**Six-axis robot arm for arc welding, on a floor frame**

**Who and why**
- Public training centres teach robot welding on worn-out arms. They buy by framework tender, so offers are compared line by line.
- Volume: 1,000 a year.

**Work**
- 5 kg at the tool, its centre of mass up to 100 mm in front of the tool face.
- A 12 kg wire feeder on the forearm, supplied by a 6 mm air hose. A free route for a torch lead.
- Reach from the upright axis to the wrist centre: at least 1,250 mm.
- Base turn at least ±140°, wrist tilt at least ±115°.
- Speed: at least 130°/s on the three arm axes, 300°/s on the three wrist axes.
- Repeatability ±0.1 mm.

**Safety and surroundings**
- ISO 10218-1. Fixed stops at base, shoulder and elbow must each hold a runaway at full speed and load.
- Indoors, with spatter and grinding dust: IP54.

**Must fit**
- Tool face ISO 9409-1-40-4-M6.
- Our control cabinet: 400 V three-phase, six servo amplifiers for motors up to 2 kW. Its leads end in a size 24 B power plug and an M23 data plug.
- The centres' fixtures, which clamp into 8 mm slots on a 40 mm grid: at least 1,100 mm of them across the front.
- Floor area 1,450 × 1,100 mm. Floor anchors up to M10 are allowed.
- Arm and frame together at most 210 kg, for a 250 kg workshop crane.

**Service**
- Wear parts and cables are changed on site with hand tools.

**Price**
- At most 18,000 dollars, without cabinet.

**Maker**
- A machine builder with milling, turning, grinding, sheet-metal, welding, printing and electronics shops. It buys from foundries of all kinds, forges, moulders, extruders, gear cutters, coaters and drive dealers.

# The design

**1. Reach and weight set the drives**

The shoulder stands 180 mm out and 400 mm up. The link arm is 600 mm long, and the forearm runs 620 mm forward at 120 mm above the elbow. Reach is 180 + 600 + √(620² + 120²) = 1,412 mm.

The worst static case is close to everything stretched level. With estimated masses of 18 kg (link arm), 29 kg (forearm with motors) and 8 kg (wrist), the shoulder carries 9.81 × (5 × 1.435 + 12 × 0.66 + 8 × 1.2 + 29 × 0.6 + 18 × 0.3) = 466 N m. Tipped to its worst angle, the forearm asks about 110 N m of the elbow and brings the shoulder to about 480.

- Base and shoulder: a 2 kW, 6.4 N m motor and a 121:1 reducer give 6.4 × 121 × 0.8 = 620 N m. The reducer is rated at 600 N m, 1,500 peak.
- Elbow: 2.2 × 105 × 0.8 = 185 N m. The reducer is rated at 167 N m.
- Lifting 480 N m at 154°/s takes 480 × 2.69 / 0.8 = 1.6 kW, within the amplifier's 2 kW.

A planetary gearbox with 3 arcmin of backlash would move the wrist 1.2 mm at full reach. I therefore use cycloidal reducers for the arm and strain-wave reducers for the wrist. Their built-in bearings also carry the joints, with one more ball bearing across the wrist's fork.

**2. The wrist motors go behind the elbow**

Motors in the wrist would need no long shafts. But moving three 2.5 kg motors from 0.2 m behind the elbow to 0.6 m in front adds 7.5 × 9.81 × 0.8 = 59 N m. The elbow would then need nearly all of its 167 N m just to hold still.

So they sit side by side at the rear and drive three concentric shafts: a Ø28 tube, a Ø18 tube and a Ø8 rod. The outer two motors drive through toothed belts, the middle one directly.

The rod turns at 3,600 rpm. Free over 0.6 m, it would whirl at about 2,700 rpm. Two needle bearings inside the Ø18 tube cut the span to 456 mm and raise that to about 4,700 rpm.

**3. Turning the drive round the corner in a slim wrist**

The tilt and tool axes need their drive turned by 90° from the shafts to the side of the fork. Bevel gears there would need a second grease room and more shimming. I use 6 mm T5 belts with a quarter twist each way over plain idlers. They pull 34 / (80 × 0.7) / 0.0239 = 25 N for tilt and 30 N for the tool axis.

The price is a short twist: 37 mm, or 6 belt widths, where 20 are usual. These belts are wear parts, reached under one side cover. Eccentric spindles tighten them.

All eight pulleys have 30 teeth, so each twisted strand lies level with its idler. Mitre gears carry the last turn to the 30:1 tool reducer, and shims set their mesh.

**4. Stopping a runaway at the base**

The base may turn ±155°, and a steel dog meets a polyurethane buffer at ±157°. I estimate 255 J at full speed and load. Over 15 mm of squeeze the peak is 2 × 255 / 0.015 = 34 kN, and I size for 45 kN in case the buffer stiffens. The runaway motor also pushes on: 1,500 N m add 2 × 1.5 / 0.178 = 17 kN. At 51 kN the wall's 163 MPa below become 185 and the foot's 59 become 67, with no reserve for a stiffer buffer, so both must be worked out again with its measured curve.

The base's stop wall is bent most just above its flared root, 160 mm below the force, where it is 140 × 26 mm. Bending is 45,000 × 160 / (26 × 140² / 6) = 85 MPa. With an estimated 80 MPa of torsion the combined stress is 163 MPa. That is too near the yield of cast aluminium, so the base is ductile iron.

The dog hangs from an aluminium ear of the column. A straight dog's end, 25 × 55 mm, would press its edge into the ear at 45,000 × 41 / (25 × 55² / 6) = 146 MPa, and its two screws, at 60 kN each, would add 110. Cast aluminium yields near 165. The dog therefore has a foot of 40 × 80 mm, 15 mm thick, let into a groove of the ear. That leaves 45,000 × 56 / (40 × 80² / 6) = 59 MPa, and 41 from the screws. The groove's side takes the push at 45,000 / (40 × 15) = 75 MPa, and 25 mm of casting stand above the foot. Foot and thicker ear add about 0.7 kg.

The shoulder lands on a polyurethane pad at either end of its travel. The elbow has two smaller buffers, one for each end.

**5. Light castings above the base**

About 120 N m of shoulder torque is spare, which is 20 kg at the elbow. Iron weighs 2.6 times as much as aluminium and would use that up. Column, link arm, forearm and wrist are A356. The 165 MPa above need its T6 heat treatment, which isn't in the model yet.

Welded boxes would need many fitted plates and stress relief. Die-casting tools are too dear for 1,000 a year. Sand casting with cores gives hollow arms at modest tooling cost. It asks for draft, rounded corners and extra stock on milled faces.

The link arm bows outward. With the elbow at −15° the wrist motors swing past it, 121 mm from the robot's middle plane. A straight arm with its inner face at 92 mm would be in their way.

**6. A frame that takes fixtures**

A welded steel frame would need separate slotted bars bolted on. Slotted 6063 profile is frame and fixture rail in one, and needs little more than sawing, drilling and tapping. Two rails, two cross beams and two front beams cover 1,290 × 960 mm.

The M16 base bolts pass through the cross beams into steel nut plates, because a thread in the profile would be weak. A stop hit twists the frame with 51 kN × 0.178 m = 9 kN m, so it must be anchored. Four Ø11 holes stand clear of the robot's foot for M10 anchors.

**7. Cables**

The first motor and reducer fill the upright axis, so cables can't rise through its middle. They lie in a rolling loop between the pedestal and a sheet-metal drum. One conduit then follows the link arm to the forearm motors, and a thinner one brings air to the feeder. An empty one for a torch lead runs from the forearm to an aluminium angle on the tool face. No wire passes through the wrist.

**8. Sealing**

Lip seals and O-rings hold the gear oil. The wrist cover has a gasket. The connector box has a gasketed lid and a sealed cable gland that also earths the screens.

**Making**
- Sand cast, then milled: base, column, link arm, forearm housing, motor mount, wrist body and cover, swivel housing.
- Turned: wrist housings, most shafts, idlers, tool flange. Pulleys come from toothed bar, and two long shafts from precision tube and ground rod.
- Laser cut, and bent or rolled where needed: guards, box, brackets, shims.
- Sawn: frame beams, stop block, nut plates, tool angle.
- Milled from bar: stop dog.
- Extruded to shape, then sawn: conduit bridges.
- Die cut: gaskets. Etched and placed: the resolver board.
- Bought: motors with brakes and resolvers, reducers, belts, mitre gears, bearings, seals, buffers, connectors, conduit parts, screws.

**Assembly and service**
1. Screw the frame together with its nut plates.
2. Join column, first reducer and base, and bolt them on.
3. Add the large motors, the shoulder reducer and the link arm, then the forearm housing.
4. Build the wrist with its three shafts on the bench, where the twisted belts can be seen and tightened. Push it in from the front.
5. Fit the rear belts, then the middle motor's mount, which would hide them.
6. Fit dog, box and brackets, lay the cables, close the guards, fill with oil, and set the zero of each axis.

For service, the side cover bares the twisted belts and the middle motor mount the rear ones. Conduit clamps are hinged and the gland is split.

**Check against the brief**
- Payload 5 + 12 kg: met statically, about 480 of 600 N m at the shoulder, 110 of 167 at the elbow, and 13 of 34 at the wrist tilt (5 × 9.81 × 0.215, plus about 2 for the wrist itself).
- Reach: met, 1,412 mm.
- Base turn: met, ±155°. Wrist tilt: met, ±130°, without the torch conduit; with it fitted, the controller must narrow the wrist's range, by how much is to be tested. Whether ±115° is left isn't shown: the conduit's length and path must be worked out for it.
- Speed: met by ratio, at least 154°/s on the arm axes and 343°/s on the wrist axes (154 × 121 / 6 = 3,106 of 3,500 rpm, 343 × 101 / 6 = 5,774 of 6,000).
- Repeatability: to be tested.
- Stops: base and shoulder aren't yet shown to hold full speed and load. The base's sums need its buffer's measured curve, and the shoulder's pads, lug and seats have none yet; then both are to be tested. **Elbow missed**: its buffers take about three quarters of full speed, then bottom, and their lug may yield. ISO 10218-1 stays open until all three stops hold and the cabinet's safety functions are checked with the arm. The elbow needs buffers that take well over (4/3)² = 1.8 times the energy, since the three quarters is an estimate, and a lug worked out for their force; they may cost some of its travel.
- IP54: to be tested.
- Tool face (free once the angle is unscrewed, but for its Ø6 dowel), cabinet plug sizes, 2 kW limit: met. Contact layout and data protocol have yet to be asked of the buyer.
- Air hose: met. Torch route: shown only for leads that pass through its Ø19 mm fittings. The buyer has yet to name his lead; a thicker one needs wider fittings and conduit.
- Front slots: met, 1,220 mm in two beams with a 70 mm gap between them.
- Floor area: met, 1,290 × 960 mm. Anchors: M10 fits; their hold in a stop hit is to be tested.
- Mass: met, estimated at 178 to 186 kg.
- Wear parts and cables changed by hand: met by the layout for belts and cables; times to be tested.
- 1,000 a year: the processes suit it.
- Price: not costed, so the 18,000 dollars are open until parts and hours are added up. Sand castings, stock profile, one motor and reducer type for base and shoulder, and one motor type for the wrist serve it.

Weak spots, which I accept unless I name a change:
- The controller must limit the shoulder to about +45° over the front beams, and keep the wrist motors off the column when the arm leans far back.
- The sums for the dog's foot leave out the peaks at the corners of its groove, so these must be worked out before release, and the column must be inspected there after a hit at the base.
- The twisted belts' life is unproven. If the tilt belt snaps, the brake in its motor no longer holds the tool, so the belts must be run to failure at full load and then be changed well before that age.
- The thick conduit bends to about 49 mm at the elbow's far end and will wear. That is 6 times its thickest cable, where moving cables usually want 7.5 or more, so its holders or length must change.
- The wrist's tilt stop suits teaching speed. A full-speed hit calls for an overhaul.
- The first castings should be radiographed at their heavy places.

I have yet to put the elbow's new buffers and lug, the castings' T6 and the thick conduit's new holders or length into the model that follows. I won't release it before they are in, the open sums are done and the twisted belts have had their run to failure.

design.py (build123d, millimetres) builds the pieces and their assembly, and ends with product, the parts list, where each made piece names the folder of its shop programs. Its other words: bodies: what moves as one, the first standing still; joins: how the copies of a body hold; joints: a tree, each at 0 in the pose drawn; couples: gears, screws, belts and cables; cables: drawn only; order: each copy with the way it comes from, and how far; show: about six seconds of the product at work; stands: false if it is held, hung or bolted down; mounted: what a wall, door or bench holds; yearly: how many are made in a year; spec: the ratings, loads, sizes and flows of such a product; drives: what moves each axis; tools: tool points with their payload; harnesses: wires and cables with their ends, holds and runs, cut to length; tolerances: datums, sizes and fits that matter, by piece. Part 1 of 4:

FILE: design.py
"""Each link has its own frame: x forward along the link, y to the robot's left, z up."""
import functools
import math
from bisect import bisect
from collections import namedtuple
from itertools import accumulate

from build123d import *


# ------------------------------------------------------------------ kinds of feature
# A feature stands on a plane whose z points out of the metal.
Round = namedtuple("Round", "plane d depth above cored fit island ramp", defaults=(0, 0, False, 0, 0))  # ramp: length of a 30 degree lead-in
Flat = namedtuple("Flat", "plane size r depth above", defaults=(0,))
Holes = namedtuple("Holes", "plane spots d depth kind through above", defaults=("drill", True, 0))
Hexagon = namedtuple("Hexagon", "plane across depth")
Notch = namedtuple("Notch", "plane length depth", defaults=(1.5,))  # a 90 degree V along the plane's x
Kerf = namedtuple("Kerf", "plane r")  # a saw cut on the plane, through the +y half of a hub
Slit = namedtuple("Slit", "plane length depth")  # a round-ended slot along the plane's x
Hub = namedtuple("Hub", "milled screw thread")
Pillar = namedtuple("Pillar", "angle arcs t top")  # degrees at its foot and top, thickness at its top
Guard = namedtuple("Guard", "angle arc screws window")
Turned = namedtuple("Turned", "outer inner", defaults=((),))  # steps of (diameter, z where it ends)
Strip = namedtuple("Strip", "line width t")  # a folded sheet: its middle line in x and z
Cycloid = namedtuple("Cycloid", "out body flange seat0 seat1 length stack pcd screw out_pcd out_screw")
Servo = namedtuple("Servo", "side length pilot pcd screw shaft plug lead")
PITCH = {3: 0.5, 4: 0.7, 5: 0.8, 6: 1.0, 8: 1.25, 10: 1.5, 12: 1.75, 16: 2.0}
CAP_HEAD = {3: (5.5, 2.5), 4: (7, 3), 5: (8.5, 4), 6: (10, 5), 8: (13, 6), 10: (16, 8), 12: (18, 10)}
UP = (Align.CENTER, Align.CENTER, Align.MIN)
MIDDLE = [(0, 0)]


def px(x, way=1, y=0, z=0):
    return Plane((x, y, z), (0, 1, 0), (way, 0, 0))


def py(y, way=1, x=0, z=0):
    return Plane((x, y, z), (1, 0, 0), (0, way, 0))


def pz(z, way=1, x=0, y=0):
    return Plane((x, y, z), (1, 0, 0), (0, 0, way))


def polar(r, angle):
    return r * math.cos(math.radians(angle)), r * math.sin(math.radians(angle))


def radial(r, angle, z):
    return Plane((*polar(r, angle), z), (0, 0, 1), (*polar(1, angle), 0))


def back(plane, z=0):
    """The plane z further on, looking the other way."""
    return Plane(plane.origin + plane.z_dir * z, plane.x_dir, -plane.z_dir)


def ring(pcd, count, start=0):
    return [polar(pcd / 2, start + 360 * k / count) for k in range(count)]


def grid(a, b):
    return sorted({(i * a / 2, j * b / 2) for i in (-1, 1) for j in (-1, 1)})


def tapped(plane, spots, d, depth, through=False):
    return Holes(plane, spots, d, depth, "tap", through)


def clear(plane, spots, d, depth):
    """Medium clearance holes to ISO 273."""
    return Holes(plane, spots, {3: 3.4, 4: 4.5, 5: 5.5, 6: 6.6, 8: 9, 10: 11, 12: 13.5, 16: 18}[d], depth)


def spotface(holes, d, above):
    return Holes(holes.plane, holes.spots, d, 0, "spot", False, above)


def clamp_hub(bore, outside, root, tip, closed=False):
    """A slit clamp hub from root to tip. A saw cut frees half of it at the root, and at the tip if the piece goes on there; an M3 screw draws the slit shut."""
    way, screw_y = math.copysign(1, tip - root), bore / 2 + 2.7
    kerfs = [Kerf(pz(z, way), outside / 2 + 1) for z in [root - way * KERF_W, tip][:1 + closed]]
    slit = Slit(Plane((0, outside / 2, root + way), (0, 0, way), (0, 1, 0)), abs(tip - root) + (-2 if closed else 2), (outside - bore) / 2 + 0.8)
    screw = clear(px(6, 1, screw_y, root + 4.2 * way), MIDDLE, 3, 6 - SLIT_W / 2)
    reach = math.ceil(math.sqrt(outside ** 2 - bore ** 2) / 2)
    return Hub([*kerfs, slit, spotface(screw, 6, reach - 6)], screw, tapped(screw.plane.offset(-screw.depth - SLIT_W), MIDDLE, 3, reach - SLIT_W / 2, True))


# ------------------------------------------------------------------ axes and pose
SHOULDER_X, SHOULDER_Z, LINK_L, ELBOW_Z, FOREARM_L, FLANGE_X = 180, 400, 600, 120, 620, 115
POSE = {"A1": -2, "A2": -117, "A3": 89, "A4": 0, "A5": 28, "A6": 0}
RANGE = {"A1": (-155, 155), "A2": (-180, 65), "A3": (-15, 158), "A4": (-350, 350), "A5": (-130, 130), "A6": (-350, 350)}
BEAM = 80
BASE = Pos(0, 0, BEAM) * Rot(0, 0, -90)
COLUMN = BASE * Rot(0, 0, -POSE["A1"])
LINK = COLUMN * Pos(SHOULDER_X, 0, SHOULDER_Z) * Rot(0, POSE["A2"], 0)
ARM = LINK * Pos(LINK_L, 0, 0) * Rot(0, POSE["A3"], 0)
FORE = ARM * Pos(0, 0, ELBOW_Z)
WRIST = FORE * Pos(FOREARM_L, 0, 0) * Rot(-POSE["A4"], 0, 0)
SWIVEL = WRIST * Rot(0, POSE["A5"], 0)
FLANGE = SWIVEL * Rot(-POSE["A6"], 0, 0)
PRESS, PLAY, EDGE, STOCK = 0.01, 0.04, 0.3, 4  # interference, slip fit, lead-in, room for casting stock
SQUEEZED = 0.8  # a rubber seal as fitted, of its free thickness
SLIDE = 0.02  # play of a bearing ring that is pushed in by hand, or floats
MASTERING = {"A1": 0, "A2": -90, "A3": 35, "A4": 0, "A5": 0, "A6": 0}  # here each gauge's pin drops into a notch of the other link, and A6's marks meet
GAUGE_REACH = 15  # from a gauge cartridge's seat to the land beside its notch
BUFFER_D, BUFFER_H = 20, 13
KERF_W, SLIT_W = 1, 3  # in the pulleys' clamp hubs
SHIM_T = 0.5  # nominal: shims of 0.3 to 0.7 set the mitre gears' contact, and 0.05 to 0.12 of backlash
END_GAP = 0.2  # a shaft ends this far inside what its end screw clamps

# ------------------------------------------------------------------ bought drives
LARGE = Cycloid(120, 160, 190, 24, 40, 70, 105, 175, 8, 84, 12)  # z runs from the output face to the motor
SMALL = Cycloid(92, 122, 145, 18, 31, 56, 95, 133, 6, 62, 10)
MAIN = Servo(110, 200, 95, 115, 8, 19, 23, (-1, 0, 0))  # IEC 60072 flanges; lead: the way the plugs come out
ELBOW = Servo(94, 195, 80, 100, 6, 19, 23, (0, 0, -1))
HAND = Servo(72, 175, 60, 75, 5, 14, 17, (0, 0, -1))
MOTOR_FLANGE, MOTOR_SHAFT, MOTOR_CORD = 10, 32, 1.5  # an O-ring round the pilot keeps the oil in
MOTOR_SEAL_D, MOTOR_SEAL_ZS = 27, (-3, 1)  # radial shaft seal 19x27x4, lip toward the gear oil, in the motors of A1 to A3
A1_Z, A2_Y, A3_Y, A4_X, A5_Y, A6_X = 195, -92, -112, 395, 28, 100  # the reducers' output faces, but for A4 the rear face, screwed to its housing
J1, J2, J3 = pz(A1_Z), py(A2_Y, 1, SHOULDER_X, SHOULDER_Z), py(A3_Y)
J4, J5, J6 = px(A4_X), py(A5_Y), px(A6_X, -1)
A4_HUB, A4_BODY, A4_FLANGE, A4_PILOT, A4_L = 72, 86, 122, 70, 45
A4_SEAL, A4_SEAL_ZS, A4_OIL_ANGLES, A4_OIL_R = (28, 35, 4), (5, 41.5), (45, -45), 27  # a lip seal at each end of its hollow input, and its oil ways
WAVE_OUT, WAVE_NOSE, WAVE_FLANGE, WAVE_SPIGOT = 50, 64, 88, 66  # size 20 strain-wave unit
WAVE_SEAT0, WAVE_SEAT1, WAVE_L = 18, 26, 36
WAVE_RING, A4_RING = ring(77, 10), ring(54, 8, 22.5)
A5_PCD, A6_PCD, OUTPUT_DOWEL = 38, 37, (5, 12)  # each wrist output is centred by its spigot, set by one dowel, and clamped by M5 screws
A5_RING, A5_PINS = [spot for start in (45, 90, 135) for spot in ring(A5_PCD, 2, start)], [(A5_PCD / 2, 0)]
A6_RING, A6_PINS = ring(A6_PCD, 2, 17) + ring(A6_PCD, 2, -17), [(0, A6_PCD / 2)]
WRIST_RING = [spot for spot in ring(110, 16, 360 / 32) if abs(spot[1]) > abs(spot[0])]  # above and below the wrist, the heads look forward
WRIST_REAR_RING = [(v, u) for u, v in WRIST_RING]  # behind its cheeks they look back
MITRE_MODULE, MITRE_TEETH, MITRE_TOE, MITRE_BACK, MITRE_FLAT = 1.25, 24, 11, 21, 6.8


def case_ring(gear):
    return ring(gear.pcd, 16, 360 / 32)


def output_ring(gear):
    return ring(gear.out_pcd, 3, 42) + ring(gear.out_pcd, 3, 78)


def motor_ring(motor):
    return ring(motor.pcd, 4, 45)


def drive_seat(joint, gear, motor, reach, in_well=False):
    """What a housing has for one main axis: the reducer's seat on one side, the motor's on the other."""
    seat, face = back(joint, gear.seat1), joint.offset(gear.stack)
    return [Round(seat, gear.flange + 8, 0, reach, gear.body - 6),
            Round(seat, gear.body, gear.length - gear.seat1 + 3, 0, motor.pilot - 6, True, ramp=2),  # the case's O-ring slides in over the ramp
            Round(back(joint, gear.length + 3), motor.pilot, gear.stack - gear.length + 1, 0, motor.pilot - 6, True),
            tapped(seat, case_ring(gear), gear.screw, 2 * gear.screw + 3),
            Flat(face, (motor.side + 2,) * 2, 10, 0, STOCK) if in_well else Round(face, 1.35 * motor.side, 0, STOCK, motor.pilot - 6),
            Round(face, motor.pilot + 4, SQUEEZED * MOTOR_CORD, 0, motor.pilot - 6),
            tapped(face, motor_ring(motor), motor.screw, 2 * motor.screw + 2)]


def output_seat(joint, gear, screws, rim):
    """The recess that centres a reducer's output, and the screw holes through its floor."""
    return [Round(joint.offset(6), rim, 0, STOCK + 2), Round(joint.offset(6), gear.out, 6, fit=True), screws]


def oil_port(plane, depth, through=True):
    """Seat and thread of a screw plug."""
    return [Holes(plane, MIDDLE, 18, 0, "spot", False, STOCK), tapped(plane, MIDDLE, 10, depth, through)]


# ------------------------------------------------------------------ floor frame (8 mm slots on a 40 grid)
SLOT_GRID, SLOT, SLOT_LIP, SLOT_DEPTH, CORE = 40, 8.2, 4.5, 11, 6.8
CROSS_W, CROSS_L, RAIL_L, FRONT_L = 120, 630, 880, 610
BOLT_SQUARE = 260
CROSS_X, RAIL_Y = -325, -400
CROSS_YS = [SLOT_GRID + s * BOLT_SQUARE / 2 for s in (-1, 1)]
RAIL_XS = [CROSS_X - BEAM / 2, CROSS_X + CROSS_L + BEAM / 2]
FRONT_XS = [-690, -10]  # the left beam's outer end
GUSSET, GUSSET_T, GUSSET_HOLE = 56, 6, 34
CROSS_CORES, RAIL_CORES = grid(0, SLOT_GRID), grid(SLOT_GRID, SLOT_GRID)
RAIL_SCREWS = clear(py(BEAM / 2 - 12), [(y - RAIL_Y, v) for y in CROSS_YS for _, v in CROSS_CORES], 8, BEAM - 12)
FRONT_SCREWS = [clear(py(12 - BEAM / 2, -1, rail - x), RAIL_CORES, 8, BEAM - 12) for rail, x in zip(RAIL_XS, FRONT_XS)]
NUT_PLATE, NUT_POCKET = (80, 25, 15), 25  # the base bolts pass through the cross beams into steel plates
BEAM_BOLTS = Holes(pz(BEAM / 2, 1, -CROSS_X, -SLOT_GRID), grid(BOLT_SQUARE, 0), 17, BEAM - NUT_POCKET)
NUT_THREAD = tapped(pz(0), MIDDLE, 16, NUT_PLATE[2], True)
ANCHORS = clear(pz(BEAM / 2, 1, -CROSS_X), grid(500, 0), 10, BEAM)  # down the middle slot, for M10 floor anchors whose nuts stand in the open beside the base
CROSS_CUTS = [tapped(px(0, -1), CROSS_CORES, 8, 26, True), tapped(px(CROSS_L), CROSS_CORES, 8, 26, True), BEAM_BOLTS, ANCHORS,
              *(Flat(pz(-BEAM / 2, -1, x - CROSS_X, -SLOT_GRID), (NUT_PLATE[0] + 16, NUT_PLATE[1] + 0.4), 8, NUT_POCKET) for x, _ in BEAM_BOLTS.spots),
              Holes(py(-CROSS_W / 2, -1, CROSS_L / 2, SLOT_GRID / 2), grid(CROSS_L - 2 * GUSSET_HOLE, 0), 10, 13, through=False)]  # spare holes
RAIL_CUTS = [RAIL_SCREWS, spotface(RAIL_SCREWS, 15, 12), tapped(px(0, -1), RAIL_CORES, 8, 26, True),
             *(Holes(pz(s * BEAM / 2, s, SLOT_GRID), RAIL_CORES, 10, 12, through=False) for s in (-1, 1))]  # spare holes
FRONT_CUTS = [[screws, spotface(screws, 15, 12)] for screws in FRONT_SCREWS]

# ------------------------------------------------------------------ conduit holders
THICK_BORE, THICK_W, THICK_AXIS, THICK_PITCH, THICK_SEAT = 39, 20, 22, 58, 39
THIN_BORE, THIN_W, THIN_AXIS, THIN_FOOT = 28.5, 16, 21, 3
LOOP_BORE, LOOP_AXIS = 31, 22
SPIGOT_D, SPIGOT_L, BAND_W = 34, 12, 9  # the thick conduit ends in a spigot, on which a hose clip holds the cables' sleeve
THICK_SPOTS = grid(0, THICK_PITCH)
BRIDGE_H, BRIDGE_W, BRIDGE_L = 48, 76, 38
BRIDGE_SCREWS = clear(pz(THICK_SEAT), THICK_SPOTS, 6, THICK_SEAT)
BRIDGE_CUTS = [BRIDGE_SCREWS, spotface(BRIDGE_SCREWS, 11, BRIDGE_H - THICK_SEAT), tapped(pz(BRIDGE_H), MIDDLE, 5, 7, True)]

# ------------------------------------------------------------------ base
FOOT_T, FOOT_SIDE, FOOT_CORNER, FOOT_TAIL = 16, 168, 150, -300
GUARD_R, GUARD_T, GUARD_Z0, GUARD_Z1, GUARD_SCREW_Z, RIM_Z = 160, 3, 32, 232, 39, 46
DISC_R, DISC_Z = 163, A1_Z + LARGE.seat1
STOP_X, STOP_T, STOP_W, STOP_Z0, STOP_Z1 = 149, 45, 40, 158, 230
PILLAR_R = 156  # outside, at their tops
STOP_WALL = Pillar(0, (46, 28), 19, STOP_Z1)  # cast with the base inside the guard; the stop block is keyed into it
GAUGE_PILLAR = Pillar(-110, (9, 5), 11, DISC_Z + 2)  # carries A1's notch, away from the stop's load
A1_LAND = Plane(Rot(0, 0, GAUGE_PILLAR.angle) * Pos(PILLAR_R - GAUGE_PILLAR.t / 2, 0, DISC_Z - 1))
A1_STOP, A1_BUFFER_X, A1_BUFFER_Z = 157, 178, 194  # the column's dog meets a buffer at this angle, either way
A1_BUFFER_D, A1_BUFFER_H, A1_BUFFER_STUD = 30, 25, 8
A1_BUFFERS = [py(s * STOP_W / 2, s, A1_BUFFER_X, A1_BUFFER_Z) for s in (-1, 1)]
STOP_SEAT = px(STOP_X, 1, 0, A1_BUFFER_Z)
STOP_SCREWS = clear(STOP_SEAT.offset(33), grid(0, 46), 10, 33)
STOP_CUTS = [STOP_SCREWS, spotface(STOP_SCREWS, 18, STOP_T - STOP_SCREWS.depth)]
STOP_JIG = [tapped(seat, MIDDLE, A1_BUFFER_STUD, 12) for seat in A1_BUFFERS]
DRAIN_ANGLE, DRAIN_RING = 120, (10, 2)  # A1's oil leaves through the reducer's output, an O-ring and the pedestal; at A2 the same ring shuts that way
A1_DRAIN = radial(66, DRAIN_ANGLE, A1_Z - 11)
DRAIN_SEAT = (DRAIN_RING[0] + 2 * DRAIN_RING[1], SQUEEZED * DRAIN_RING[1])
GUARD_GATE = (96, 104)  # width and top of the cable gate
FRONT_GUARD = Guard(0, 179, (-75, 0, 75), (0, STOP_W + 2, STOP_Z0 - 1, GUARD_Z1 + 1))
LEFT_GUARD, RIGHT_GUARD = (Guard(135 * s, 89, (-35 * s, -15 * s, 5 * s), (45 * s, GUARD_GATE[0], GUARD_Z0 - 1, GUARD_GATE[1]))
                           for s in (1, -1))  # they part at the gate and draw off sideways; the left one covers A1's drain and the loop's clip
LOOP_R, LOOP_ANGLE = 116, 125  # the A1 cable loop's holders
LOOP_LOW = Plane((*polar(LOOP_R, LOOP_ANGLE), FOOT_T + 6), (*polar(1, LOOP_ANGLE - 90), 0), (0, 0, 1))
BASE_BOLTS = clear(pz(FOOT_T), grid(BOLT_SQUARE, BOLT_SQUARE), 16, FOOT_T)
A1_SCREWS = clear(back(J1, -20), output_ring(LARGE), 12, 20)
BOX_X, BOX_L, BOX_W, BOX_H, BOX_T, BOX_LIP = -250, 160, 200, 110, 1.5, 18  # connector box
BOX = BASE * Pos(BOX_X, 0, FOOT_T)
BOX_SCREWS = clear(pz(BOX_T), grid(70, 120), 5, BOX_T)
DRAINS = Holes(pz(0, -1), ring(220, 4), 6.6, FOOT_T + 4)
FOOT_PINS = Holes(pz(0, -1), [(135, 108), (-135, -108)], 8, FOOT_T + 2, "ream")  # for locating pins
BASE_CUTS = [DRAINS, FOOT_PINS, Flat(pz(0, -1, (FOOT_TAIL + FOOT_SIDE) / 2), (FOOT_SIDE - FOOT_TAIL + 20, 2 * FOOT_SIDE + 20), 25, 0, STOCK),
             *output_seat(J1, LARGE, A1_SCREWS, 140), spotface(A1_SCREWS, 20, 4),
             Round(A1_LAND, 36, 0, GAUGE_PILLAR.top - A1_LAND.origin.Z), Notch(A1_LAND, 18),
             clear(pz(0, -1), BASE_BOLTS.spots, 16, FOOT_T + 3), spotface(BASE_BOLTS, 34, 3),
             Flat(pz(FOOT_T, 1, BOX_X), (BOX_L + 4, BOX_W + 30), 10, 0, 3), tapped(pz(0, -1, BOX_X), BOX_SCREWS.spots, 5, FOOT_T + 2, True),
             Holes(LOOP_LOW, MIDDLE, 36, 0, "spot", False, 3), tapped(LOOP_LOW, MIDDLE, 5, 12),
             Flat(STOP_SEAT, (STOP_W + PLAY, STOP_Z1 - STOP_Z0 + 22), 10, 0, GUARD_R - STOP_X), tapped(STOP_SEAT, STOP_SCREWS.spots, 10, 16, True),
             Round(J1, *DRAIN_SEAT), Holes(J1, MIDDLE, 8, 11, through=False)]
BASE_DRAIN = [*oil_port(A1_DRAIN, 12, False), Holes(A1_DRAIN, MIDDLE, 8.5, 71, through=False)]
BASE_JIG = [tapped(radial(GUARD_R, shell.angle + a, GUARD_SCREW_Z), MIDDLE, 5, *((13, True) if shell.angle + a else (9,))) for shell in (FRONT_GUARD, LEFT_GUARD, RIGHT_GUARD) for a in shell.screws]
BOARD_L, BOARD_W, BOARD_T, STANDOFF = 100, 160, 1.6, 12
BOARD_HOLES = grid(BOARD_L - 10, BOARD_W - 10) + grid(BOARD_L - 10, 0)
DATA_SOCKET, RESOLVER_SOCKETS = (-2, 62), [(-37, 22 * (k - 2.5)) for k in range(6)]
DATA_CORES = ("+24V", "GND", "TX+", "TX-", "RX+", "RX-")
X30, X30_WINDOW, X30_HOLES = px(-BOX_L / 2, -1, -28, 72), (110, 35), grid(130, 32)  # bulkhead housing, size 24 B
X31, AIR_IN, BOX_EXIT = px(-BOX_L / 2, -1, 70, 72), px(-BOX_L / 2, -1, 70, 40), px(BOX_L / 2, 1, 0, 58)
EARTH = px(BOX_T - BOX_L / 2, 1, 20, 36)  # a clinch nut of its own, in a hole that is masked for coating
GLAND_THREAD, GLAND_L, LIP_SEAL_T = 50, 20, 2
LID_Z = BOX_H + SQUEEZED * LIP_SEAL_T
LID_SCREWS = clear(pz(LID_Z + BOX_T), grid(BOX_L - 22, BOX_W - 40) + grid(BOX_L - 22, 0), 4, BOX_T)
BOX_STRIP = Strip([(s * x, z) for s in (-1, 1) for x, z in [(BOX_L / 2 - BOX_LIP, BOX_H - BOX_T / 2), ((BOX_L - BOX_T) / 2, BOX_H - BOX_T / 2), ((BOX_L - BOX_T) / 2, BOX_T / 2)][::-s]], BOX_W, BOX_T)
LID_STRIP = Strip([(s * (BOX_W / 2 + 4), z) for s in (-1, 1) for z in [1, LID_Z + BOX_T / 2][::-s]], BOX_L, BOX_T)
BOX_NUTS = [Holes(pz(BOX_H - BOX_T, -1), LID_SCREWS.spots, 5.4, BOX_T), Holes(back(X30, -BOX_T), X30_HOLES, 5.4, BOX_T), Holes(EARTH, MIDDLE, 5.4, BOX_T)]
BOX_CUTS = [BOX_SCREWS, *BOX_NUTS, Holes(pz(BOX_T), BOARD_HOLES, 4.2, BOX_T), Flat(X30, X30_WINDOW, 3, BOX_T),
            Holes(X31, MIDDLE, 20.4, BOX_T), Holes(AIR_IN, MIDDLE, 14.4, BOX_T), Holes(BOX_EXIT, MIDDLE, GLAND_THREAD + 0.4, BOX_T)]

# ------------------------------------------------------------------ rotating column
BARREL_R, NECK_R, BARREL_Y0, BARREL_Y1, MOTOR_WELL_R = 112, 98, -15, 62, 90
TONGUE, TONGUE_Z = [(140, -56), (208, -32, 5), (208, 32, 5), (140, 56)], 249
TONGUE_SCREW = pz(TONGUE_Z, 1, 173, -12)
DOG_R, DOG_T, DOG_H, EAR_R, EAR_ARC = 179.5, 25, 60, 205, 60  # the dog hangs outside the guard, under an ear that bridges the cable slot
DOG_FOOT = (40, 80, 15)  # let into a groove of the ear, it spreads a hit over the casting
DOG_LEAN = 180 - A1_STOP  # its flanks meet the buffers squarely
DOG_W = round(2 * (polar(DOG_R, DOG_LEAN)[1] - STOP_W / 2 - A1_BUFFER_H) / polar(1, DOG_LEAN)[0], 1)
DOG_GROOVE = Flat(pz(DISC_Z, -1, -172), (84, DOG_FOOT[1] + PLAY), 6, DOG_FOOT[2], 3)  # runs from the cable slot out through the ear's rim
DOG_SCREWS = clear(pz(DISC_Z + DOG_FOOT[2] + 25, 1, -DOG_R), grid(0, 28), 12, 25)
DOG_CUTS = [tapped(pz(DISC_Z + DOG_FOOT[2], 1, -DOG_R), DOG_SCREWS.spots, 12, 21)]
LUGS, LUG_TS, LUG_R = [(152, -82), (508, -96)], (36, 20), 14  # on the link arm: the stops of A2 and A3
A2_STOPS, A3_STOP = (-184, 68), 162  # where the lugs land
LANDING_YS, LANDING_Z = (-100, -52), 265  # A2's front stop
PAD, PAD_PLATE = (26, 36, 20), 3  # a buffer forms the landing's front, and the lug's bare face meets it squarely
PAD_SEAT = Plane(Pos(SHOULDER_X, 0, SHOULDER_Z) * Rot(0, A2_STOPS[1], 0) * Pos(LUGS[0][0] - 5, LUGS[0][1] + 4, -LUG_TS[0] / 2 - 2 - PAD[2]))
REAR_PAD_SEAT = Plane(Pos(SHOULDER_X, 0, SHOULDER_Z) * Rot(0, A2_STOPS[0], 0) * Pos(LUGS[0][0] - 5, LUGS[0][1] + 2.5, LUG_TS[0] / 2 + PAD[2]) * Rot(180, 0, 90))  # a second one lies along the horn's top
PAD_SEATS = [PAD_SEAT, REAR_PAD_SEAT]
HORN, HORN_YS = [(-4, 245), (13, 366), (84, 366), (104, 322, 40), (104, 245)], (-60, -92)  # A2's rear stop, as (x, z)
A2_GAUGE_R, A2_GAUGE_ANGLE, A2_LAND_Y = 112, 205, -94
A2_LAND = Plane(py(A2_LAND_Y, -1, SHOULDER_X, SHOULDER_Z).location * Rot(0, 0, A2_GAUGE_ANGLE) * Pos(A2_GAUGE_R, 0))
CHEEK = [(245, -100, 150, -84, 100, 3, 0), (290, -88, 168, -80, 90, 3, 0), (340, -48, 205, -70, 76, 3, 0),  # z, x from and to, y from and to
         (400, 12, 220, -58, 62, 3, 0), (455, 58, 215, -42, 54, 3, 0), (498, 128, 200, -12, 44, 3, 0)]
LOOP_HIGH = Plane((*polar(LOOP_R, LOOP_ANGLE), DISC_Z), LOOP_LOW.x_dir, (0, 0, -1))
CABLE_SLOT = Flat(pz(DISC_Z, -1, -126), (42, 96), 20, 45)
EYE = pz(SHOULDER_Z + BARREL_R - 4, 1, SHOULDER_X, 36)
SLING_SEATS = Holes(pz(DISC_Z + 18, 1, -104), grid(0, 192), 44, 0, "spot", False, 14)  # for two more eyes: it is lifted by all three, folded to A2 -105, A3 158
SHELF, SHELF_T, SHELF_SLOPE = py(-190, -1, -80, 247), 6, 37  # the conduits hang from it in a loop
SHELF_OUTLINE = [(-40, -22, 6), (12, -60, 6), (24, -12, 6), (100, -12, 6), (100, 12, 6), (6, 44, 6)]  # cut away where it passes the A1 stop
SHELF_SCREWS = clear(pz(SHELF_T), [(67, 0), (89, 0)], 6, SHELF_T)
SHELF_THICK, SHELF_BRIDGE = (Plane((*polar(along, -SHELF_SLOPE), SHELF_T), (*polar(1, -SHELF_SLOPE), 0), (0, 0, 1)) for along in (0, 30))
SHELF_JIG = [tapped(seat, THICK_SPOTS, 6, SHELF_T, True) for seat in (SHELF_THICK, SHELF_BRIDGE)]
A1_GAUGE = A1_LAND.offset(GAUGE_REACH)  # at the rim of the disc, with open air above it for the probe
COLUMN_PLUGS = [pz(A1_Z + LARGE.stack, 1, -22, -67), *(py(A2_Y + LARGE.stack, 1, SHOULDER_X, SHOULDER_Z + s * 72) for s in (1, -1))]  # A1's filler, A2's filler and drain
COLUMN_CUTS = [Round(pz(DISC_Z, -1), 490, 0, STOCK + 3, LARGE.flange), tapped(back(A1_GAUGE, 1 - GAUGE_REACH), MIDDLE, 8, 23, True),
               *drive_seat(J1, LARGE, MAIN, STOCK + 3, True), *drive_seat(J2, LARGE, MAIN, 30),
               CABLE_SLOT, DOG_GROOVE, tapped(LOOP_HIGH, MIDDLE, 5, 12), Holes(EYE, MIDDLE, 32, 0, "spot", False, 6), tapped(EYE, MIDDLE, 12, 22, True),
               SLING_SEATS, tapped(back(SLING_SEATS.plane, -18), SLING_SEATS.spots, 12, 27, True), clear(back(DOG_CUTS[0].plane), DOG_SCREWS.spots, 12, 30), spotface(DOG_SCREWS, 26, 6),
               Flat(SHELF.shift_origin(SHELF.origin + (78, 0, 0)), (70, 40), 10, 0, 3), tapped(SHELF, SHELF_SCREWS.spots, 6, 14),
               *(cut for plug in COLUMN_PLUGS for cut in oil_port(plug, 32)),
               tapped(back(TONGUE_SCREW, DISC_Z - TONGUE_Z), MIDDLE, 6, TONGUE_Z - DISC_Z, True), Holes(pz(DISC_Z, -1, 176, 32), MIDDLE, 6, TONGUE_Z - DISC_Z),
               Holes(A1_GAUGE, MIDDLE, 30, 0, "spot", False, 14), Holes(A2_LAND, MIDDLE, 20, 0, "spot", False, 3), Notch(A2_LAND, 20)]
COLUMN_JIG = [*(tapped(seat, MIDDLE, 5, 11) for seat in PAD_SEATS),
              *(Holes(Plane(py(BARREL_Y0 - 7, -1, SHOULDER_X, SHOULDER_Z).location * radial(NECK_R, a, 0).location), MIDDLE, 6, 6, "jig", False) for a in (61, -29))]

# ------------------------------------------------------------------ link arm
LINK_WALL = 9
LINK_ROWS = [(-90, -182, -92, -90, 90, 6, 0), (20, -185, -92, -89, 89, 6, 0), (100, -206, -101, -81, 81, 5, 0), (200, -226, -119, -70, 70, 4.5, 0),
             (300, -231, -131, -64, 64, 4.5, 0), (400, -226, -138, -61, 61, 4.5, 0), (490, -210, -138, -62, 62, 4.5, 0),
             (585, -184, -114, -68, 68, 5, 0), (668, -182, -112, -68, 68, 6, 0)]
LINK_ROOM = [(30, -172, -124, -40, 40, 3, 0), (100, -195, -116, -70, 70, 4, 0),
             *((x, a + LINK_WALL, b - LINK_WALL, c + LINK_WALL, d - LINK_WALL, 4, 0) for x, a, b, c, d, *_ in LINK_ROWS[3:7]), (575, -174, -140, -30, 30, 3, 0)]
LINK_HUBS = [(0, A2_Y, 86, 66), (LINK_L, A3_Y, 65, 47)]  # x, output face, radius outside and of the recess
A2_SCREWS = clear(py(A2_Y - 20, -1), output_ring(LARGE), 12, 20)
A3_SCREWS = clear(py(A3_Y - 18, -1, LINK_L), output_ring(SMALL), 10, 18)
CLAMP_RING = (40, 84, 5)  # spreads the elbow screws' force over the casting
LINK_PAD_Y, LINK_HOLDER_XS = -231, (290, 320, 350)
LINK_HOLDERS = [py(LINK_PAD_Y, -1, x) for x in LINK_HOLDER_XS]
BUFFER_SEATS = [pz(s * LUG_TS[k] / 2, s, *LUGS[k]) for k, s in ((1, -1), (1, 1), (0, 1))]  # A3's two carry buffers; the A2 lug lands on the column's pads
A2_GAUGE = py(A2_LAND_Y - GAUGE_REACH, -1, *polar(A2_GAUGE_R, A2_GAUGE_ANGLE + MASTERING["A2"]))
A3_LAND = py(LUGS[1][1] + LUG_R - 2, 1, LUGS[1][0])
LINK_CUTS = [*output_seat(py(A2_Y), LARGE, A2_SCREWS, 180), *output_seat(py(A3_Y, 1, LINK_L), SMALL, A3_SCREWS, 138), Round(py(A2_Y), *DRAIN_SEAT),
             Round(A2_SCREWS.plane, 112, 0, 3), Round(A3_SCREWS.plane, CLAMP_RING[1] + 1, 0, 4), Flat(LINK_HOLDERS[1], (110, 96), 10, 0, STOCK),
             *(tapped(p, THICK_SPOTS, 6, 13) for p in LINK_HOLDERS),
             *(Flat(Plane(seat.offset(12).origin, (1, 0, 0), (0, 1, 0)), (64, 24), 10, BUFFER_D / 2 + 1, LUG_R + 1) for seat in BUFFER_SEATS),
             Holes(A3_LAND, MIDDLE, 34, 0, "spot", False, 3), Notch(A3_LAND, 32), Holes(A2_GAUGE, MIDDLE, 18, 0, "spot", False, STOCK), tapped(A2_GAUGE, MIDDLE, 8, 13, True)]
LINK_JIG = [tapped(BUFFER_SEATS[1], MIDDLE, 6, LUG_TS[1], True), tapped(back(BUFFER_SEATS[2], -LUG_TS[0] - 2), MIDDLE, 6, 10)]

# ------------------------------------------------------------------ arm housing
ARM_REAR, ARM_FRONT, ARM_WEB = -95, 345, -54
ARM_SHAPE = [(ARM_REAR, 133, 52, 3.2), (-55, 134, 53, 3.2), (-15, 124, 53, 3), (40, 93, 53, 2.6), (100, 66, 53, 2.2),  # x, half width, half height, fullness
             (170, 54, 53, 2), (250, 54, 54, 2), (310, 59, 59, 2), (ARM_FRONT, 60, 60, 2)]
ARM_ROWS = [(x, -w, w, ELBOW_Z - h, ELBOW_Z + h, n, ELBOW_Z) for x, w, h, n in ARM_SHAPE]
ARM_ROOM = [(x, -w, w, ELBOW_Z - h, ELBOW_Z + h, n, ELBOW_Z) for x, w, h, n in
            [(ARM_WEB + 14, 122, 45, 3), (-15, 114, 45, 2.9), (40, 83, 45, 2.5), (100, 56, 45, 2.1), (170, 47, 46, 2), (240, 46, 46, 2), (290, 38, 38, 2), (ARM_FRONT + 1, 36, 36, 2)]]
MOTOR_PITCH, MOUNT_X, MOUNT_BOSS_X = 85, -105, -160
HAND_SEATS = [px(MOUNT_X, -1, -MOTOR_PITCH), px(MOUNT_X, -1, MOTOR_PITCH), px(MOUNT_BOSS_X, -1)]
MOUNT_W, MOUNT_H = 88, 104  # the A6 motor's bell goes on last, so both rear belts are hung and tightened in view
MOUNT_SCREWS = clear(px(MOUNT_X, -1), grid(64, 88), 5, ARM_REAR - MOUNT_X)
MOUNT_DOWELS = grid(0, 88)
SLIDER_T, SLACKEN, TIGHTEN = ARM_REAR - MOUNT_X, 4, 1.5  # the outer motors slide on plates of their own, whose x points outward
SLIDER = [(-36, -51, 3), (6, -48, 30), (54, -30, 20), (54, 30, 20), (6, 48, 30), (-36, 51, 3)]
SLIDER_SPOTS = [(-26, -43), (-26, 43), (42, 0)]
SLIDER_CUTS = [Round(pz(0), HAND.pilot, SLIDER_T + 0.5, 0, HAND.pilot - 2, True), tapped(pz(0), motor_ring(HAND), 5, SLIDER_T, True),
               *(Flat(pz(0, 1, u + (SLACKEN - TIGHTEN) / 2, v), (5.5 + SLACKEN + TIGHTEN, 5.6), 2.5, SLIDER_T + 0.5) for u, v in SLIDER_SPOTS)]
CLAMP_PORT = pz(35.5, 1, -139, 10)  # a key reaches the coupling's clamp screw
MOUNT_CUTS = [Flat(px(ARM_REAR), (MOUNT_W + 30, MOUNT_H + 26), 25, 0, 3), Holes(px(ARM_REAR), MOUNT_DOWELS, 5, 12, "ream"), clear(px(ARM_REAR), MOUNT_SCREWS.spots, 5, 12),
              Round(HAND_SEATS[2], 110, 0, 3, 34), Round(HAND_SEATS[2], HAND.pilot, 4, fit=True), tapped(HAND_SEATS[2], motor_ring(HAND), 5, 13), spotface(MOUNT_SCREWS, 11, 3),
              Holes(CLAMP_PORT, MIDDLE, 22, 0, "spot", False, 3), tapped(CLAMP_PORT, MIDDLE, 12, 18, True)]
ARM_HOLDER = px(111, 1, -73, 64)
PLATE_Z, PLATE_T, PLATE_X, PLATE_Y, PLATE_TAB = 186, 3, (-30, 235), (-78, 40), (60, 50)
PLATE_SPOTS = [(x, y) for x in (10, 110) for y in (-20, 20)]
PLATE_SPARES = [(216, -60), (216, -24)]
TUBE_RING, TUBE_POCKET_R, TUBE_PILOT = ring(106, 4), 46, 80
POCKET_WAYS = [functools.partial(f, s * TUBE_POCKET_R, s) for f in (py, pz) for s in (-1, 1)]
A3_GAUGE = py(A3_LAND.origin.Y + GAUGE_REACH, 1, *polar(LUGS[1][0] - LINK_L, MASTERING["A3"]))
ARM_FILLER, ARM_DRAIN = px(88, 1, -41, 38), px(-72, -1, A3_Y + SMALL.length)  # top and bottom with the forearm upright
ARM_CLIP, CLIP_AXIS, CLIP_BORE = pz(68.5, -1, -55, -5), (-18, 13.5), 20  # holds the wrist motors' cables
ARM_CUTS = [*drive_seat(J3, SMALL, ELBOW, 29), Flat(px(ARM_REAR, -1, 0, ELBOW_Z), (290, 130), 25, 0, STOCK + 1),
            Round(px(ARM_WEB, -1, 0, ELBOW_Z), 37 + SLIDE, 11, 0, 27, True),  # the A4 shaft's rear bearing floats here
            tapped(px(ARM_REAR, -1, 0, ELBOW_Z), [(s * (MOTOR_PITCH + u), v) for s in (-1, 1) for u, v in SLIDER_SPOTS], 5, 13),
            tapped(px(ARM_REAR, -1, 0, ELBOW_Z), MOUNT_SCREWS.spots, 5, 13), Holes(px(ARM_REAR, -1, 0, ELBOW_Z), MOUNT_DOWELS, 5, 9, "ream", False),
            *(Flat(Plane(side(305).origin + (0, 0, ELBOW_Z), (1, 0, 0), side().z_dir), (44, 22), 6, 0, 15) for side in POCKET_WAYS),
            Round(px(ARM_FRONT, 1, 0, ELBOW_Z), 126, 0, STOCK + 1, 70), Round(px(ARM_FRONT, 1, 0, ELBOW_Z), TUBE_PILOT, 5, 0, 70, True),
            tapped(px(ARM_FRONT, 1, 0, ELBOW_Z), TUBE_RING, 6, 19, True),
            Flat(py(-60, -1, 123, 46), (24, 144), 10, 0, 50),
            Flat(pz(PLATE_Z, 1, 60), (150, 90), 10, 0, 3), tapped(pz(PLATE_Z), PLATE_SPOTS, 6, 12),
            Holes(ARM_CLIP, MIDDLE, 18, 0, "spot", False, 3), tapped(ARM_CLIP, MIDDLE, 5, 9),
            *oil_port(ARM_DRAIN, 12), Holes(ARM_DRAIN, MIDDLE, 8.5, 17, through=False),
            Holes(A3_GAUGE, MIDDLE, 18, 0, "spot", False, 3), tapped(back(A3_GAUGE, -11), MIDDLE, 8, 13, True)]
ARM_JIG = [tapped(ARM_HOLDER, THICK_SPOTS, 6, 13), tapped(ARM_FILLER, MIDDLE, 10, 12), Holes(ARM_FILLER, MIDDLE, 8.5, 80, "jig", False)]
ENTRY_X, ENTRY_Y, ENTRY_EYE, ENTRY_H = (98, 131), (-30, 42), (22, 27), 47  # the tool conduit starts level on a bracket, open toward the wire feeder
ENTRY_PLACE = Pos(0, sum(ENTRY_Y) / 2, PLATE_Z + PLATE_T)
ENTRY_STRIP = Strip([(ENTRY_X[0], PLATE_T / 2), (ENTRY_X[1] - PLATE_T / 2, PLATE_T / 2), (ENTRY_X[1] - PLATE_T / 2, ENTRY_H)], ENTRY_Y[1] - ENTRY_Y[0], PLATE_T)
ENTRY_SCREWS = clear(pz(PLATE_Z + 2 * PLATE_T), PLATE_SPOTS[2:], 6, PLATE_T)
FITTING_HOLE = 25.4
PLATE_FITTINGS = [py(PLATE_Y[0], -1, 205, 158), px(ENTRY_X[1], 1, ENTRY_EYE[0], PLATE_Z + PLATE_T + ENTRY_EYE[1])]
PLATE_PLACE = Pos(sum(PLATE_X) / 2, 0, PLATE_Z) * Rot(0, 0, 90)
PLATE_STRIP = Strip([(PLATE_Y[0] + PLATE_T / 2, -PLATE_TAB[1]), (PLATE_Y[0] + PLATE_T / 2, PLATE_T / 2), (PLATE_Y[1], PLATE_T / 2)], PLATE_X[1] - PLATE_X[0], PLATE_T)

# ------------------------------------------------------------------ A4 housing (z along the forearm)
A4_HOUSING_X = ARM_FRONT - 4
A4_WALL = (39, 54)  # holds the A4 shaft's front bearing, which the reducer's hub shuts in
A4_HOUSING = Turned([(TUBE_PILOT - PLAY, 4), (120, 89)], [(68, A4_WALL[0]), (34, A4_WALL[1] - 7), (37 + SLIDE, A4_WALL[1]), (A4_HUB, 57), (A4_BODY + 2, 89)])
TUBE_SCREWS, A4_SCREWS = clear(pz(16), TUBE_RING, 6, 12), clear(pz(A4_WALL[0], -1), A4_RING, 5, A4_WALL[1] - A4_WALL[0])
A4_GAUGE = radial(A4_BODY / 2 + GAUGE_REACH, A4_OIL_ANGLES[0], 74)
A4_PLUGS = [radial(58, angle, sum(A4_WALL) / 2) for angle in A4_OIL_ANGLES]  # filler and drain
A4_HOUSING_CUTS = [clear(pz(4, -1), TUBE_RING, 6, 13), clear(pz(89), TUBE_RING, 6, 38), clear(pz(A4_WALL[1]), A4_RING, 5, A4_SCREWS.depth),
                   Holes(pz(A4_WALL[1]), [polar(A4_OIL_R, angle) for angle in A4_OIL_ANGLES], 4, 8, through=False),
                   *(Flat(radial(TUBE_POCKET_R, a, 34), (36, 24), 5, 0, 15) for a in (0, 90, 180, 270)),
                   *(Flat(radial(58.5, a, 64), (36, 42), 5, 0, 2) for a in (0, 90, 180, 270))]  # shallow flats run on from the pockets
A4_HOUSING_PORTS = [Holes(A4_GAUGE, MIDDLE, 18, 0, "spot", False, STOCK), tapped(A4_GAUGE, MIDDLE, 8, GAUGE_REACH, True),
                    *(cut for plug in A4_PLUGS for cut in (*oil_port(plug, 12, False), Holes(plug, MIDDLE, 5, 34, through=False)))]

# ------------------------------------------------------------------ wrist body and covers
WRIST_REAR, WRIST_FLANGE_T, FORK, SEAM_Y, COVER_Y, GASKET_T = A4_X + A4_L - FOREARM_L, 8, 32, -54, -75, 0.5
WRIST_ROWS = [(-176, -49, 49, -47, 47, 2.1, 0), (-148, -50, 50, -44, 44, 2.6, 0), (-110, -51, 52, -42, 42, 4, 0),
              (-60, -51, 54, -44, 44, 5, 0), (-12, -51, 54, -53, 53, 6, 0), (54, -51, 54, -54, 54, 6, 0)]
PEAR, PEAR_OPENING, COVER_INSIDE = (-169, 45, 56, 70), (-161, 34, 47, 70), (-160, 32, 43, 450)  # rear edge, half height, radius at the pivot and of the waist
NOSE_X0, NOSE_X1, TRUNNION_Y = 58, A6_X - WAVE_SEAT1, -42
COVER_SPOTS = [(x, s * z) for x, z in ((-163.5, 39.5), (-104, 40), (0, 51)) for s in (-1, 1)] + [(51, 0)]
COVER_SCREWS = clear(py(SEAM_Y - 9, -1), COVER_SPOTS, 4, 9 - SQUEEZED * GASKET_T)

COVER_CUTS = [Flat(py(SEAM_Y - SQUEEZED * GASKET_T, 1, -56), (250, 136), 25, 0, 3), COVER_SCREWS, spotface(COVER_SCREWS, 11, 13)]
WRIST_SCREWS = clear(px(WRIST_REAR + WRIST_FLANGE_T), WRIST_RING, 4, WRIST_FLANGE_T)
TRUNNION_SCREWS = clear(pz(0, -1), ring(82, 6, 30), 4, 4 - SHIM_T)
BELT_PITCH, BELT_T, BELT_TOOTH, TOOTH_FLANK = 5, 1, (2.65, 1.2), 20  # T5 to DIN 7721: the back, a tooth's root and height, its flanks' angle
TEETH = 30  # every pulley alike, so that each strand lies in its idler's plane
TIP = round(TEETH * BELT_PITCH / math.pi - 0.84, 1)
REAR_BELT_W, WRIST_BELT_W, IDLER_D = 10, 6, 26  # narrow for the quarter twists, which stretch the outer cords under 0.4% more than the mean
IDLER_Z, IDLER_WRAP = (TIP + BELT_T) / 2, (IDLER_D + BELT_T) / 2 + BELT_TOOTH[1]
BELT_PLANES = [(-156.3, -62.5), (-119.3, -52)]  # A5, A6: x on the drive pulley, y on the wheel, for stock belts of 575 and 480
SPINDLES, BELT_ROOM = [(x + IDLER_WRAP, y + IDLER_WRAP) for x, y in BELT_PLANES], 31.5
ECCENTRIC, ECCENTRIC_ANGLE = 0.9, -45  # a quarter turn of a spindle takes up 2.5 of its belt
JOURNALS = [(x - u, y - v) for x, y in SPINDLES for u, v in [polar(ECCENTRIC, ECCENTRIC_ANGLE)]]
SLEEVE_Z, LOCK_Z = -33, -42
SPINDLE_TAILS = Holes(pz(LOCK_Z, -1), [(x, -y) for x, y in JOURNALS], 6, SLEEVE_Z - LOCK_Z, "ream")
A5_SHOULDER, A5_STOP, A5_OVERRUN = 121, 131, 134  # the swivel's nose passes the cheeks' shoulders, meets a buffer, and has squeezed it
NOSE_GAP = 1.5  # between the two castings
A5_BUFFER_X, A5_BUFFER_H, A5_POCKET = 67, 10, (26, 30)  # each buffer stands in a pocket that lets it bulge
A5_BUFFERS = [Plane(Rot(side, 0, 0) * Rot(0, A5_STOP, 0) * Pos(A5_BUFFER_X, 0, -WAVE_FLANGE / 2 - A5_BUFFER_H)) for side in (0, 180)]
A5_GAUGE = px(NOSE_X1, 1, 55)  # in an ear of the swivel's nose
A5_LAND = A5_GAUGE.offset(-GAUGE_REACH)  # on the rim of the left cheek
WRIST_JIG = [tapped(seat, MIDDLE, 6, 12, True) for seat in A5_BUFFERS]  # thread sealant holds the studs
WRIST_UNDERCUT = Round(WRIST_SCREWS.plane, 160, 0, 3, island=102)
WRIST_CUTS = [Round(px(WRIST_REAR, -1), A4_FLANGE + 6, 0, STOCK + 1), Round(px(WRIST_REAR, -1), A4_PILOT, 3, fit=True),
              Round(px(WRIST_REAR + 3, -1), 23, 16), Round(px(WRIST_REAR + 3, -1), 26 + SLIDE, 5, 0, 23, True), clear(px(WRIST_REAR, -1), WRIST_RING, 4, WRIST_FLANGE_T),
              tapped(px(WRIST_REAR, -1), WRIST_REAR_RING, 4, WRIST_FLANGE_T, True),
              clear(px(WRIST_REAR, -1), TUBE_RING[3:], 6, WRIST_FLANGE_T + 4),  # turned to each tube screw, it lets a long key through
              Flat(py(SEAM_Y, -1, -50), (240, 140), 10, 0, STOCK + 1), tapped(py(SEAM_Y, -1), COVER_SPOTS, 4, 9),
              Round(py(TRUNNION_Y + 4, -1), 92, 0, 3, 50), Round(py(TRUNNION_Y + 4, -1), 56, 7, 0, 50, True), tapped(py(TRUNNION_Y + 4, -1), TRUNNION_SCREWS.spots, 4, 6, True),
              Round(J5.offset(WAVE_SEAT0), WAVE_FLANGE + 1, 0, 10, 58), Round(J5.offset(WAVE_SEAT0), WAVE_NOSE, 15, 0, 58, True), tapped(J5.offset(WAVE_SEAT0), WAVE_RING, 4, 14, True),
              SPINDLE_TAILS, spotface(SPINDLE_TAILS, 10, 6), Holes(pz(46), JOURNALS, 10, 16, "ream"), Holes(pz(SLEEVE_Z), JOURNALS, 9.8, 0, "seat", False, 2),
              Holes(pz(-43.5, -1, -74, -40), MIDDLE, 10, 0, "spot", False, 6), Holes(A5_LAND, MIDDLE, 26, 0, "spot", False, 3), Notch(A5_LAND, 20)]

# ------------------------------------------------------------------ swivel housing, flange and tool
SWIVEL_W = 30
SWIVEL_ROWS = [(-40, -33, 33, -40, 40, 6, 0), (20, -33, 33, -40, 40, 5, 0), (NOSE_X0 + 6, -31, 31, -39, 39, 2.6, 0)]
A5_SCREWS = clear(py(A5_Y - 7, -1), A5_RING, 5, 7)
SWIVEL_RING = (28, 47, 2)  # spreads their force over the casting, and shuts the dowel in
RETAINER_X, RETAINER_D, RETAINER_T = 62, 48, 1.5  # the plate that shuts the pinion's bearings in
RETAINER_SCREWS = clear(pz(RETAINER_T), ring(41, 3), 3, RETAINER_T)
PINION_BORE, PINION_FLANGE_T = 33, 3  # the pinion comes out of the nose in its housing, with its gear on
PINION_HOUSING = Turned([(RETAINER_D, PINION_FLANGE_T), (PINION_BORE - SLIDE, 42.5)], [(24 - PRESS, RETAINER_X - MITRE_BACK), (22, 42.5)])
PINION_HOUSING_CUTS = [clear(pz(0, -1), RETAINER_SCREWS.spots, 3, PINION_FLANGE_T)]
PINION_SEAT = px(RETAINER_X - PINION_FLANGE_T - SHIM_T)
SWIVEL_PLUGS = [pz(37), px(-37, -1)]  # fresh grease is pressed through the mitre gears' room, which sealed bearings shut
SWIVEL_CUTS = [*(Round(py(s * SWIVEL_W, s), 2 * NOSE_X0 - 2, 0, 6) for s in (-1, 1)), Round(py(SWIVEL_W), WAVE_OUT, SWIVEL_W - A5_Y, fit=True),
               Round(py(-SWIVEL_W, -1), 48, SWIVEL_W + A5_Y - 7), clear(J5, A5_RING, 5, 7), Holes(J5, A5_PINS, OUTPUT_DOWEL[0], 7, "ream"), Holes(J5, MIDDLE, 12, 7),
               Round(py(-SWIVEL_W, -1), 52 + SLIDE, 8, 0, 48, True),  # the trunnion's bearing floats: the reducer alone locates the swivel
               Round(px(NOSE_X1), WAVE_FLANGE + 6, 0, STOCK), Round(px(NOSE_X1), WAVE_SPIGOT, WAVE_L - WAVE_SEAT1 + 1, fit=True),
               Round(PINION_SEAT, RETAINER_D + 1, 0, 4.5), Round(PINION_SEAT, PINION_BORE, 43, fit=True),
               tapped(PINION_SEAT, RETAINER_SCREWS.spots, 3, 6), tapped(px(NOSE_X1), WAVE_RING, 4, 9.5),
               Flat(A5_GAUGE, (40, 30), 10, 0, STOCK), tapped(A5_GAUGE, MIDDLE, 8, 12, True), *(cut for plug in SWIVEL_PLUGS for cut in oil_port(plug, 14))]
TOOL_RING, TOOL_PIN = ring(40, 4, 45), [(0, 20)]  # ISO 9409-1-40-4-M6
TOOL_FLANGE = Turned([(58, 8), (50, FLANGE_X - A6_X)], [(8, 4), (25, FLANGE_X - A6_X)])
A6_SCREWS = clear(pz(9), A6_RING, 5, 9)  # sunk between the tool's threads
TOOL_FLANGE_CUTS = [A6_SCREWS, spotface(A6_SCREWS, 9, 6), Holes(pz(15), [(u, -v) for u, v in A6_PINS], OUTPUT_DOWEL[0], 15, "ream"),
                    tapped(pz(15), TOOL_RING, 6, 15, True), Holes(pz(15), TOOL_PIN, 6, 7, "ream", False),
                    Notch(radial(TOOL_FLANGE.outer[0][0] / 2, 90, 4), 10, 0.5)]  # A6's zero mark
ANGLE_W, ANGLE_T, ANGLE_TOP, ANGLE_BOTTOM, ANGLE_L = 55, 13, 38, -42, 75
TOOL_SCREWS = clear(px(ANGLE_T - 6), TOOL_RING, 6, ANGLE_T - 6)
TAB_T, TAB_SPOTS, TAB_FOOT, TAB_LEAN = PLATE_T, [(-21, 31), (21, 31)], (25, 40), 45  # it leans forward, so the conduit leaves outward, over the A5 gauge
TAB_BEND = Pos(0, TAB_FOOT[1], 2 * TAB_T)
TAB_LEG = Plane(TAB_BEND * Rot(TAB_LEAN, 0, 0) * Pos(0, 0, -2 * TAB_T))
TAB_OUTLINE, TAB_EYE = [(ANGLE_W / 2, 0), (ANGLE_W / 2, 40, 18), (-4, 40, 18), (-ANGLE_W / 2, 0)], (8, 20)
ANGLE_CUTS = [TOOL_SCREWS, spotface(TOOL_SCREWS, 11, 6), Holes(px(ANGLE_T), TOOL_PIN, 6, ANGLE_T, "ream"), tapped(px(0, -1), [(u, -v) for u, v in TAB_SPOTS], 4, 8.5),
              tapped(pz(ANGLE_BOTTOM, -1, 48), grid(32, 36) + grid(0, 36), 5, ANGLE_T, True)]

# ------------------------------------------------------------------ shafts and pulleys (z along each axis)
# Each tube is located by its front bearing and floats in its rear one. The pulleys are turned from T5 pulley bar with zero-backlash gaps.
A4_SHAFT_X, A5_SHAFT_X, A6_SHAFT_X, A4_PULLEY_X = -73, -106, -126, -79
A4_SHAFT = Turned([(25 - PLAY, 19), (25 + PRESS, 26), (28, 461), (25 + PRESS, 468), (25 - PLAY, 495)], [(20, 495)])
A5_SHAFT_L = 586
A5_SHAFT = Turned([(17 - SLIDE, 34), (18, 549), (17 + PRESS, 554), (17 - PLAY, A5_SHAFT_L)], [(10, A5_SHAFT_L)])
A6_SHAFT = Turned([(8, 642)])
NEEDLE_BEARING = (8, 12, 10)  # two in the A5 shaft keep the A6 shaft's whirling speed well above its 3600 rpm
CUP_OVERSIZE = 0.05  # a drawn cup takes its size from its seat; its bore is drawn as fitted
NEEDLE_SEATS = [Holes(mouth, MIDDLE, NEEDLE_BEARING[1], 70, "ream") for mouth in (pz(0, -1), pz(A5_SHAFT_L))]
RIM_SEAT, RIM_D = 40, 52  # the wheels have two flanges, the rear pulleys one each, on opposite sides of their belt
MOTOR_PULLEY = Turned([(RIM_SEAT, 2), (TIP, 14), (RIM_SEAT, 15.5), (30, 25.5)], [(14, 25.5)])
A4_PULLEY = Turned([(TIP, 12), (RIM_SEAT, 23), (28.5, 25)], [(26 - PRESS, 5), (23, 6), (25, 25)])
A5_PULLEY = Turned([(32, 12), (TIP, 24), (RIM_SEAT, 26), (19.5, 27)], [(17, 27)])
A5_DRIVE = Turned([(19.5, 1), (21, 11.7), (TIP, 19.7), (32, 39)], [(17, 33), (13, 34), (16 - PRESS, 39)])
A6_DRIVE = Turned([(10.4, 1), (18, 9.7), (TIP, 17.7), (26, 28.5)], [(8 + PLAY / 2, 28.5)])
A5_WHEEL = Turned([(RIM_SEAT, 1.5), (TIP, 8.5), (RIM_SEAT, 10)], [(35, 4), (6, 10)])
A6_WHEEL = Turned([*A5_WHEEL.outer, (17.8, 15), (15 + PRESS, 36), (15 - PLAY, 46)], [(16 - PRESS, 5), (13, 6), (9, 46)])
CROSS_SHAFT = Turned([(8 - SLIDE, 12), (8, 128.5), (6 + PRESS / 2, 133.5 - END_GAP)])  # located both ways by its bearing in the A5 cap; it floats in the A6 wheel
PINION_X = MITRE_TOE + END_GAP
PINION_SHAFT = Turned([(15 - PRESS, 9.5), (15 + PRESS, 14.8), (17.8, 45.8), (15 + PRESS, 54.8), (8, 62.8 - END_GAP)])  # an end screw clamps the mitre gear, and one the wave generator
TRUNNION = Turned([(91, TRUNNION_SCREWS.depth), (56 - PLAY, 10), (43, 12), (40 + PRESS, 21)], [(24 - PRESS, 5), (21, 16), (24 - PRESS, 21)])
IDLER_W = WRIST_BELT_W + 4
IDLER = Turned([(IDLER_D + 6, 1.5), (IDLER_D, IDLER_W - 1.5), (IDLER_D + 6, IDLER_W)], [(13, IDLER_W / 2 - 2.5), (16 - PRESS, IDLER_W)])
IDLER_SPACER = Turned([(10.4, 2 * IDLER_Z - 5)], [(8.2, 2 * IDLER_Z - 5)])
SPINDLE_Z, SLEEVE_L = LOCK_Z + 0.5, -SLEEVE_Z - IDLER_Z - 2.5  # the lock screw draws head, bearings, spacer and sleeve onto the lower wall
CRANK = (-IDLER_Z - 2 - SPINDLE_Z, IDLER_Z + 2.5 - SPINDLE_Z, 8 - PLAY / 2)  # the eccentric length: from, to, diameter
SPINDLE = Turned([(6 - PLAY, CRANK[0]), (10 - PLAY, 84)])
SPINDLE_CUTS = [Hexagon(pz(SPINDLE.outer[-1][1]), 5.5, 3.5), tapped(pz(0, -1), MIDDLE, 4, 8.5)]
IDLER_SLEEVE = Turned([(9.6, SLEEVE_L)], [(6.2, SLEEVE_L)])
CAP_H, CAP_SHOULDER = 16.5, 11.5
A5_CAP = Turned([(WAVE_FLANGE, 13), (62, CAP_H)], [(WAVE_SPIGOT, 10), (11, CAP_SHOULDER), (13 + PRESS, CAP_H)])  # the bearing lies between its shoulder and a cover
CAP_SCREWS = clear(pz(7), WAVE_RING, 4, 7)
BEARING_COVER = Turned([(34, 4.5)])
BEARING_COVER_SCREWS = clear(pz(4.5), ring(24, 3), 3, 4.5)
BEARING_COVER_CUTS = [Round(pz(0, -1), 11, 3), BEARING_COVER_SCREWS._replace(plane=pz(0, -1))]
A5_CAP_CUTS = [CAP_SCREWS, spotface(CAP_SCREWS, 7.5, 6), tapped(pz(CAP_H), BEARING_COVER_SCREWS.spots, 3, CAP_H - A5_CAP.inner[0][1], True)]
A5_DRIVE_X, A6_DRIVE_X, A5_WHEEL_Y, A6_WHEEL_Y, CROSS_SHAFT_Y, HEX, HEX_L = -172, -133, -67.5, -57, -63, 6, 5.5
WHEEL_WINDOWS = Holes(pz(4, -1), ring(23, 3), 9, 6)
HUBS = {"motor": clamp_hub(14, 30, 17, 25.5), "A4": clamp_hub(25, RIM_SEAT, 14.5, 25), "A5": clamp_hub(17, 32, 10.5, 0),
        "A5 drive": clamp_hub(17, 32, 21.2, 30.2, True), "A6 drive": clamp_hub(8, 26, 19.2, 28.5)}


def shaft_flat(height, z0, z1):
    return Flat(px(height, z=(z0 + z1) / 2), (30, z1 - z0), 3, 0, 1.5)


A4_FLATS = [shaft_flat(11.8, 480, 500)]
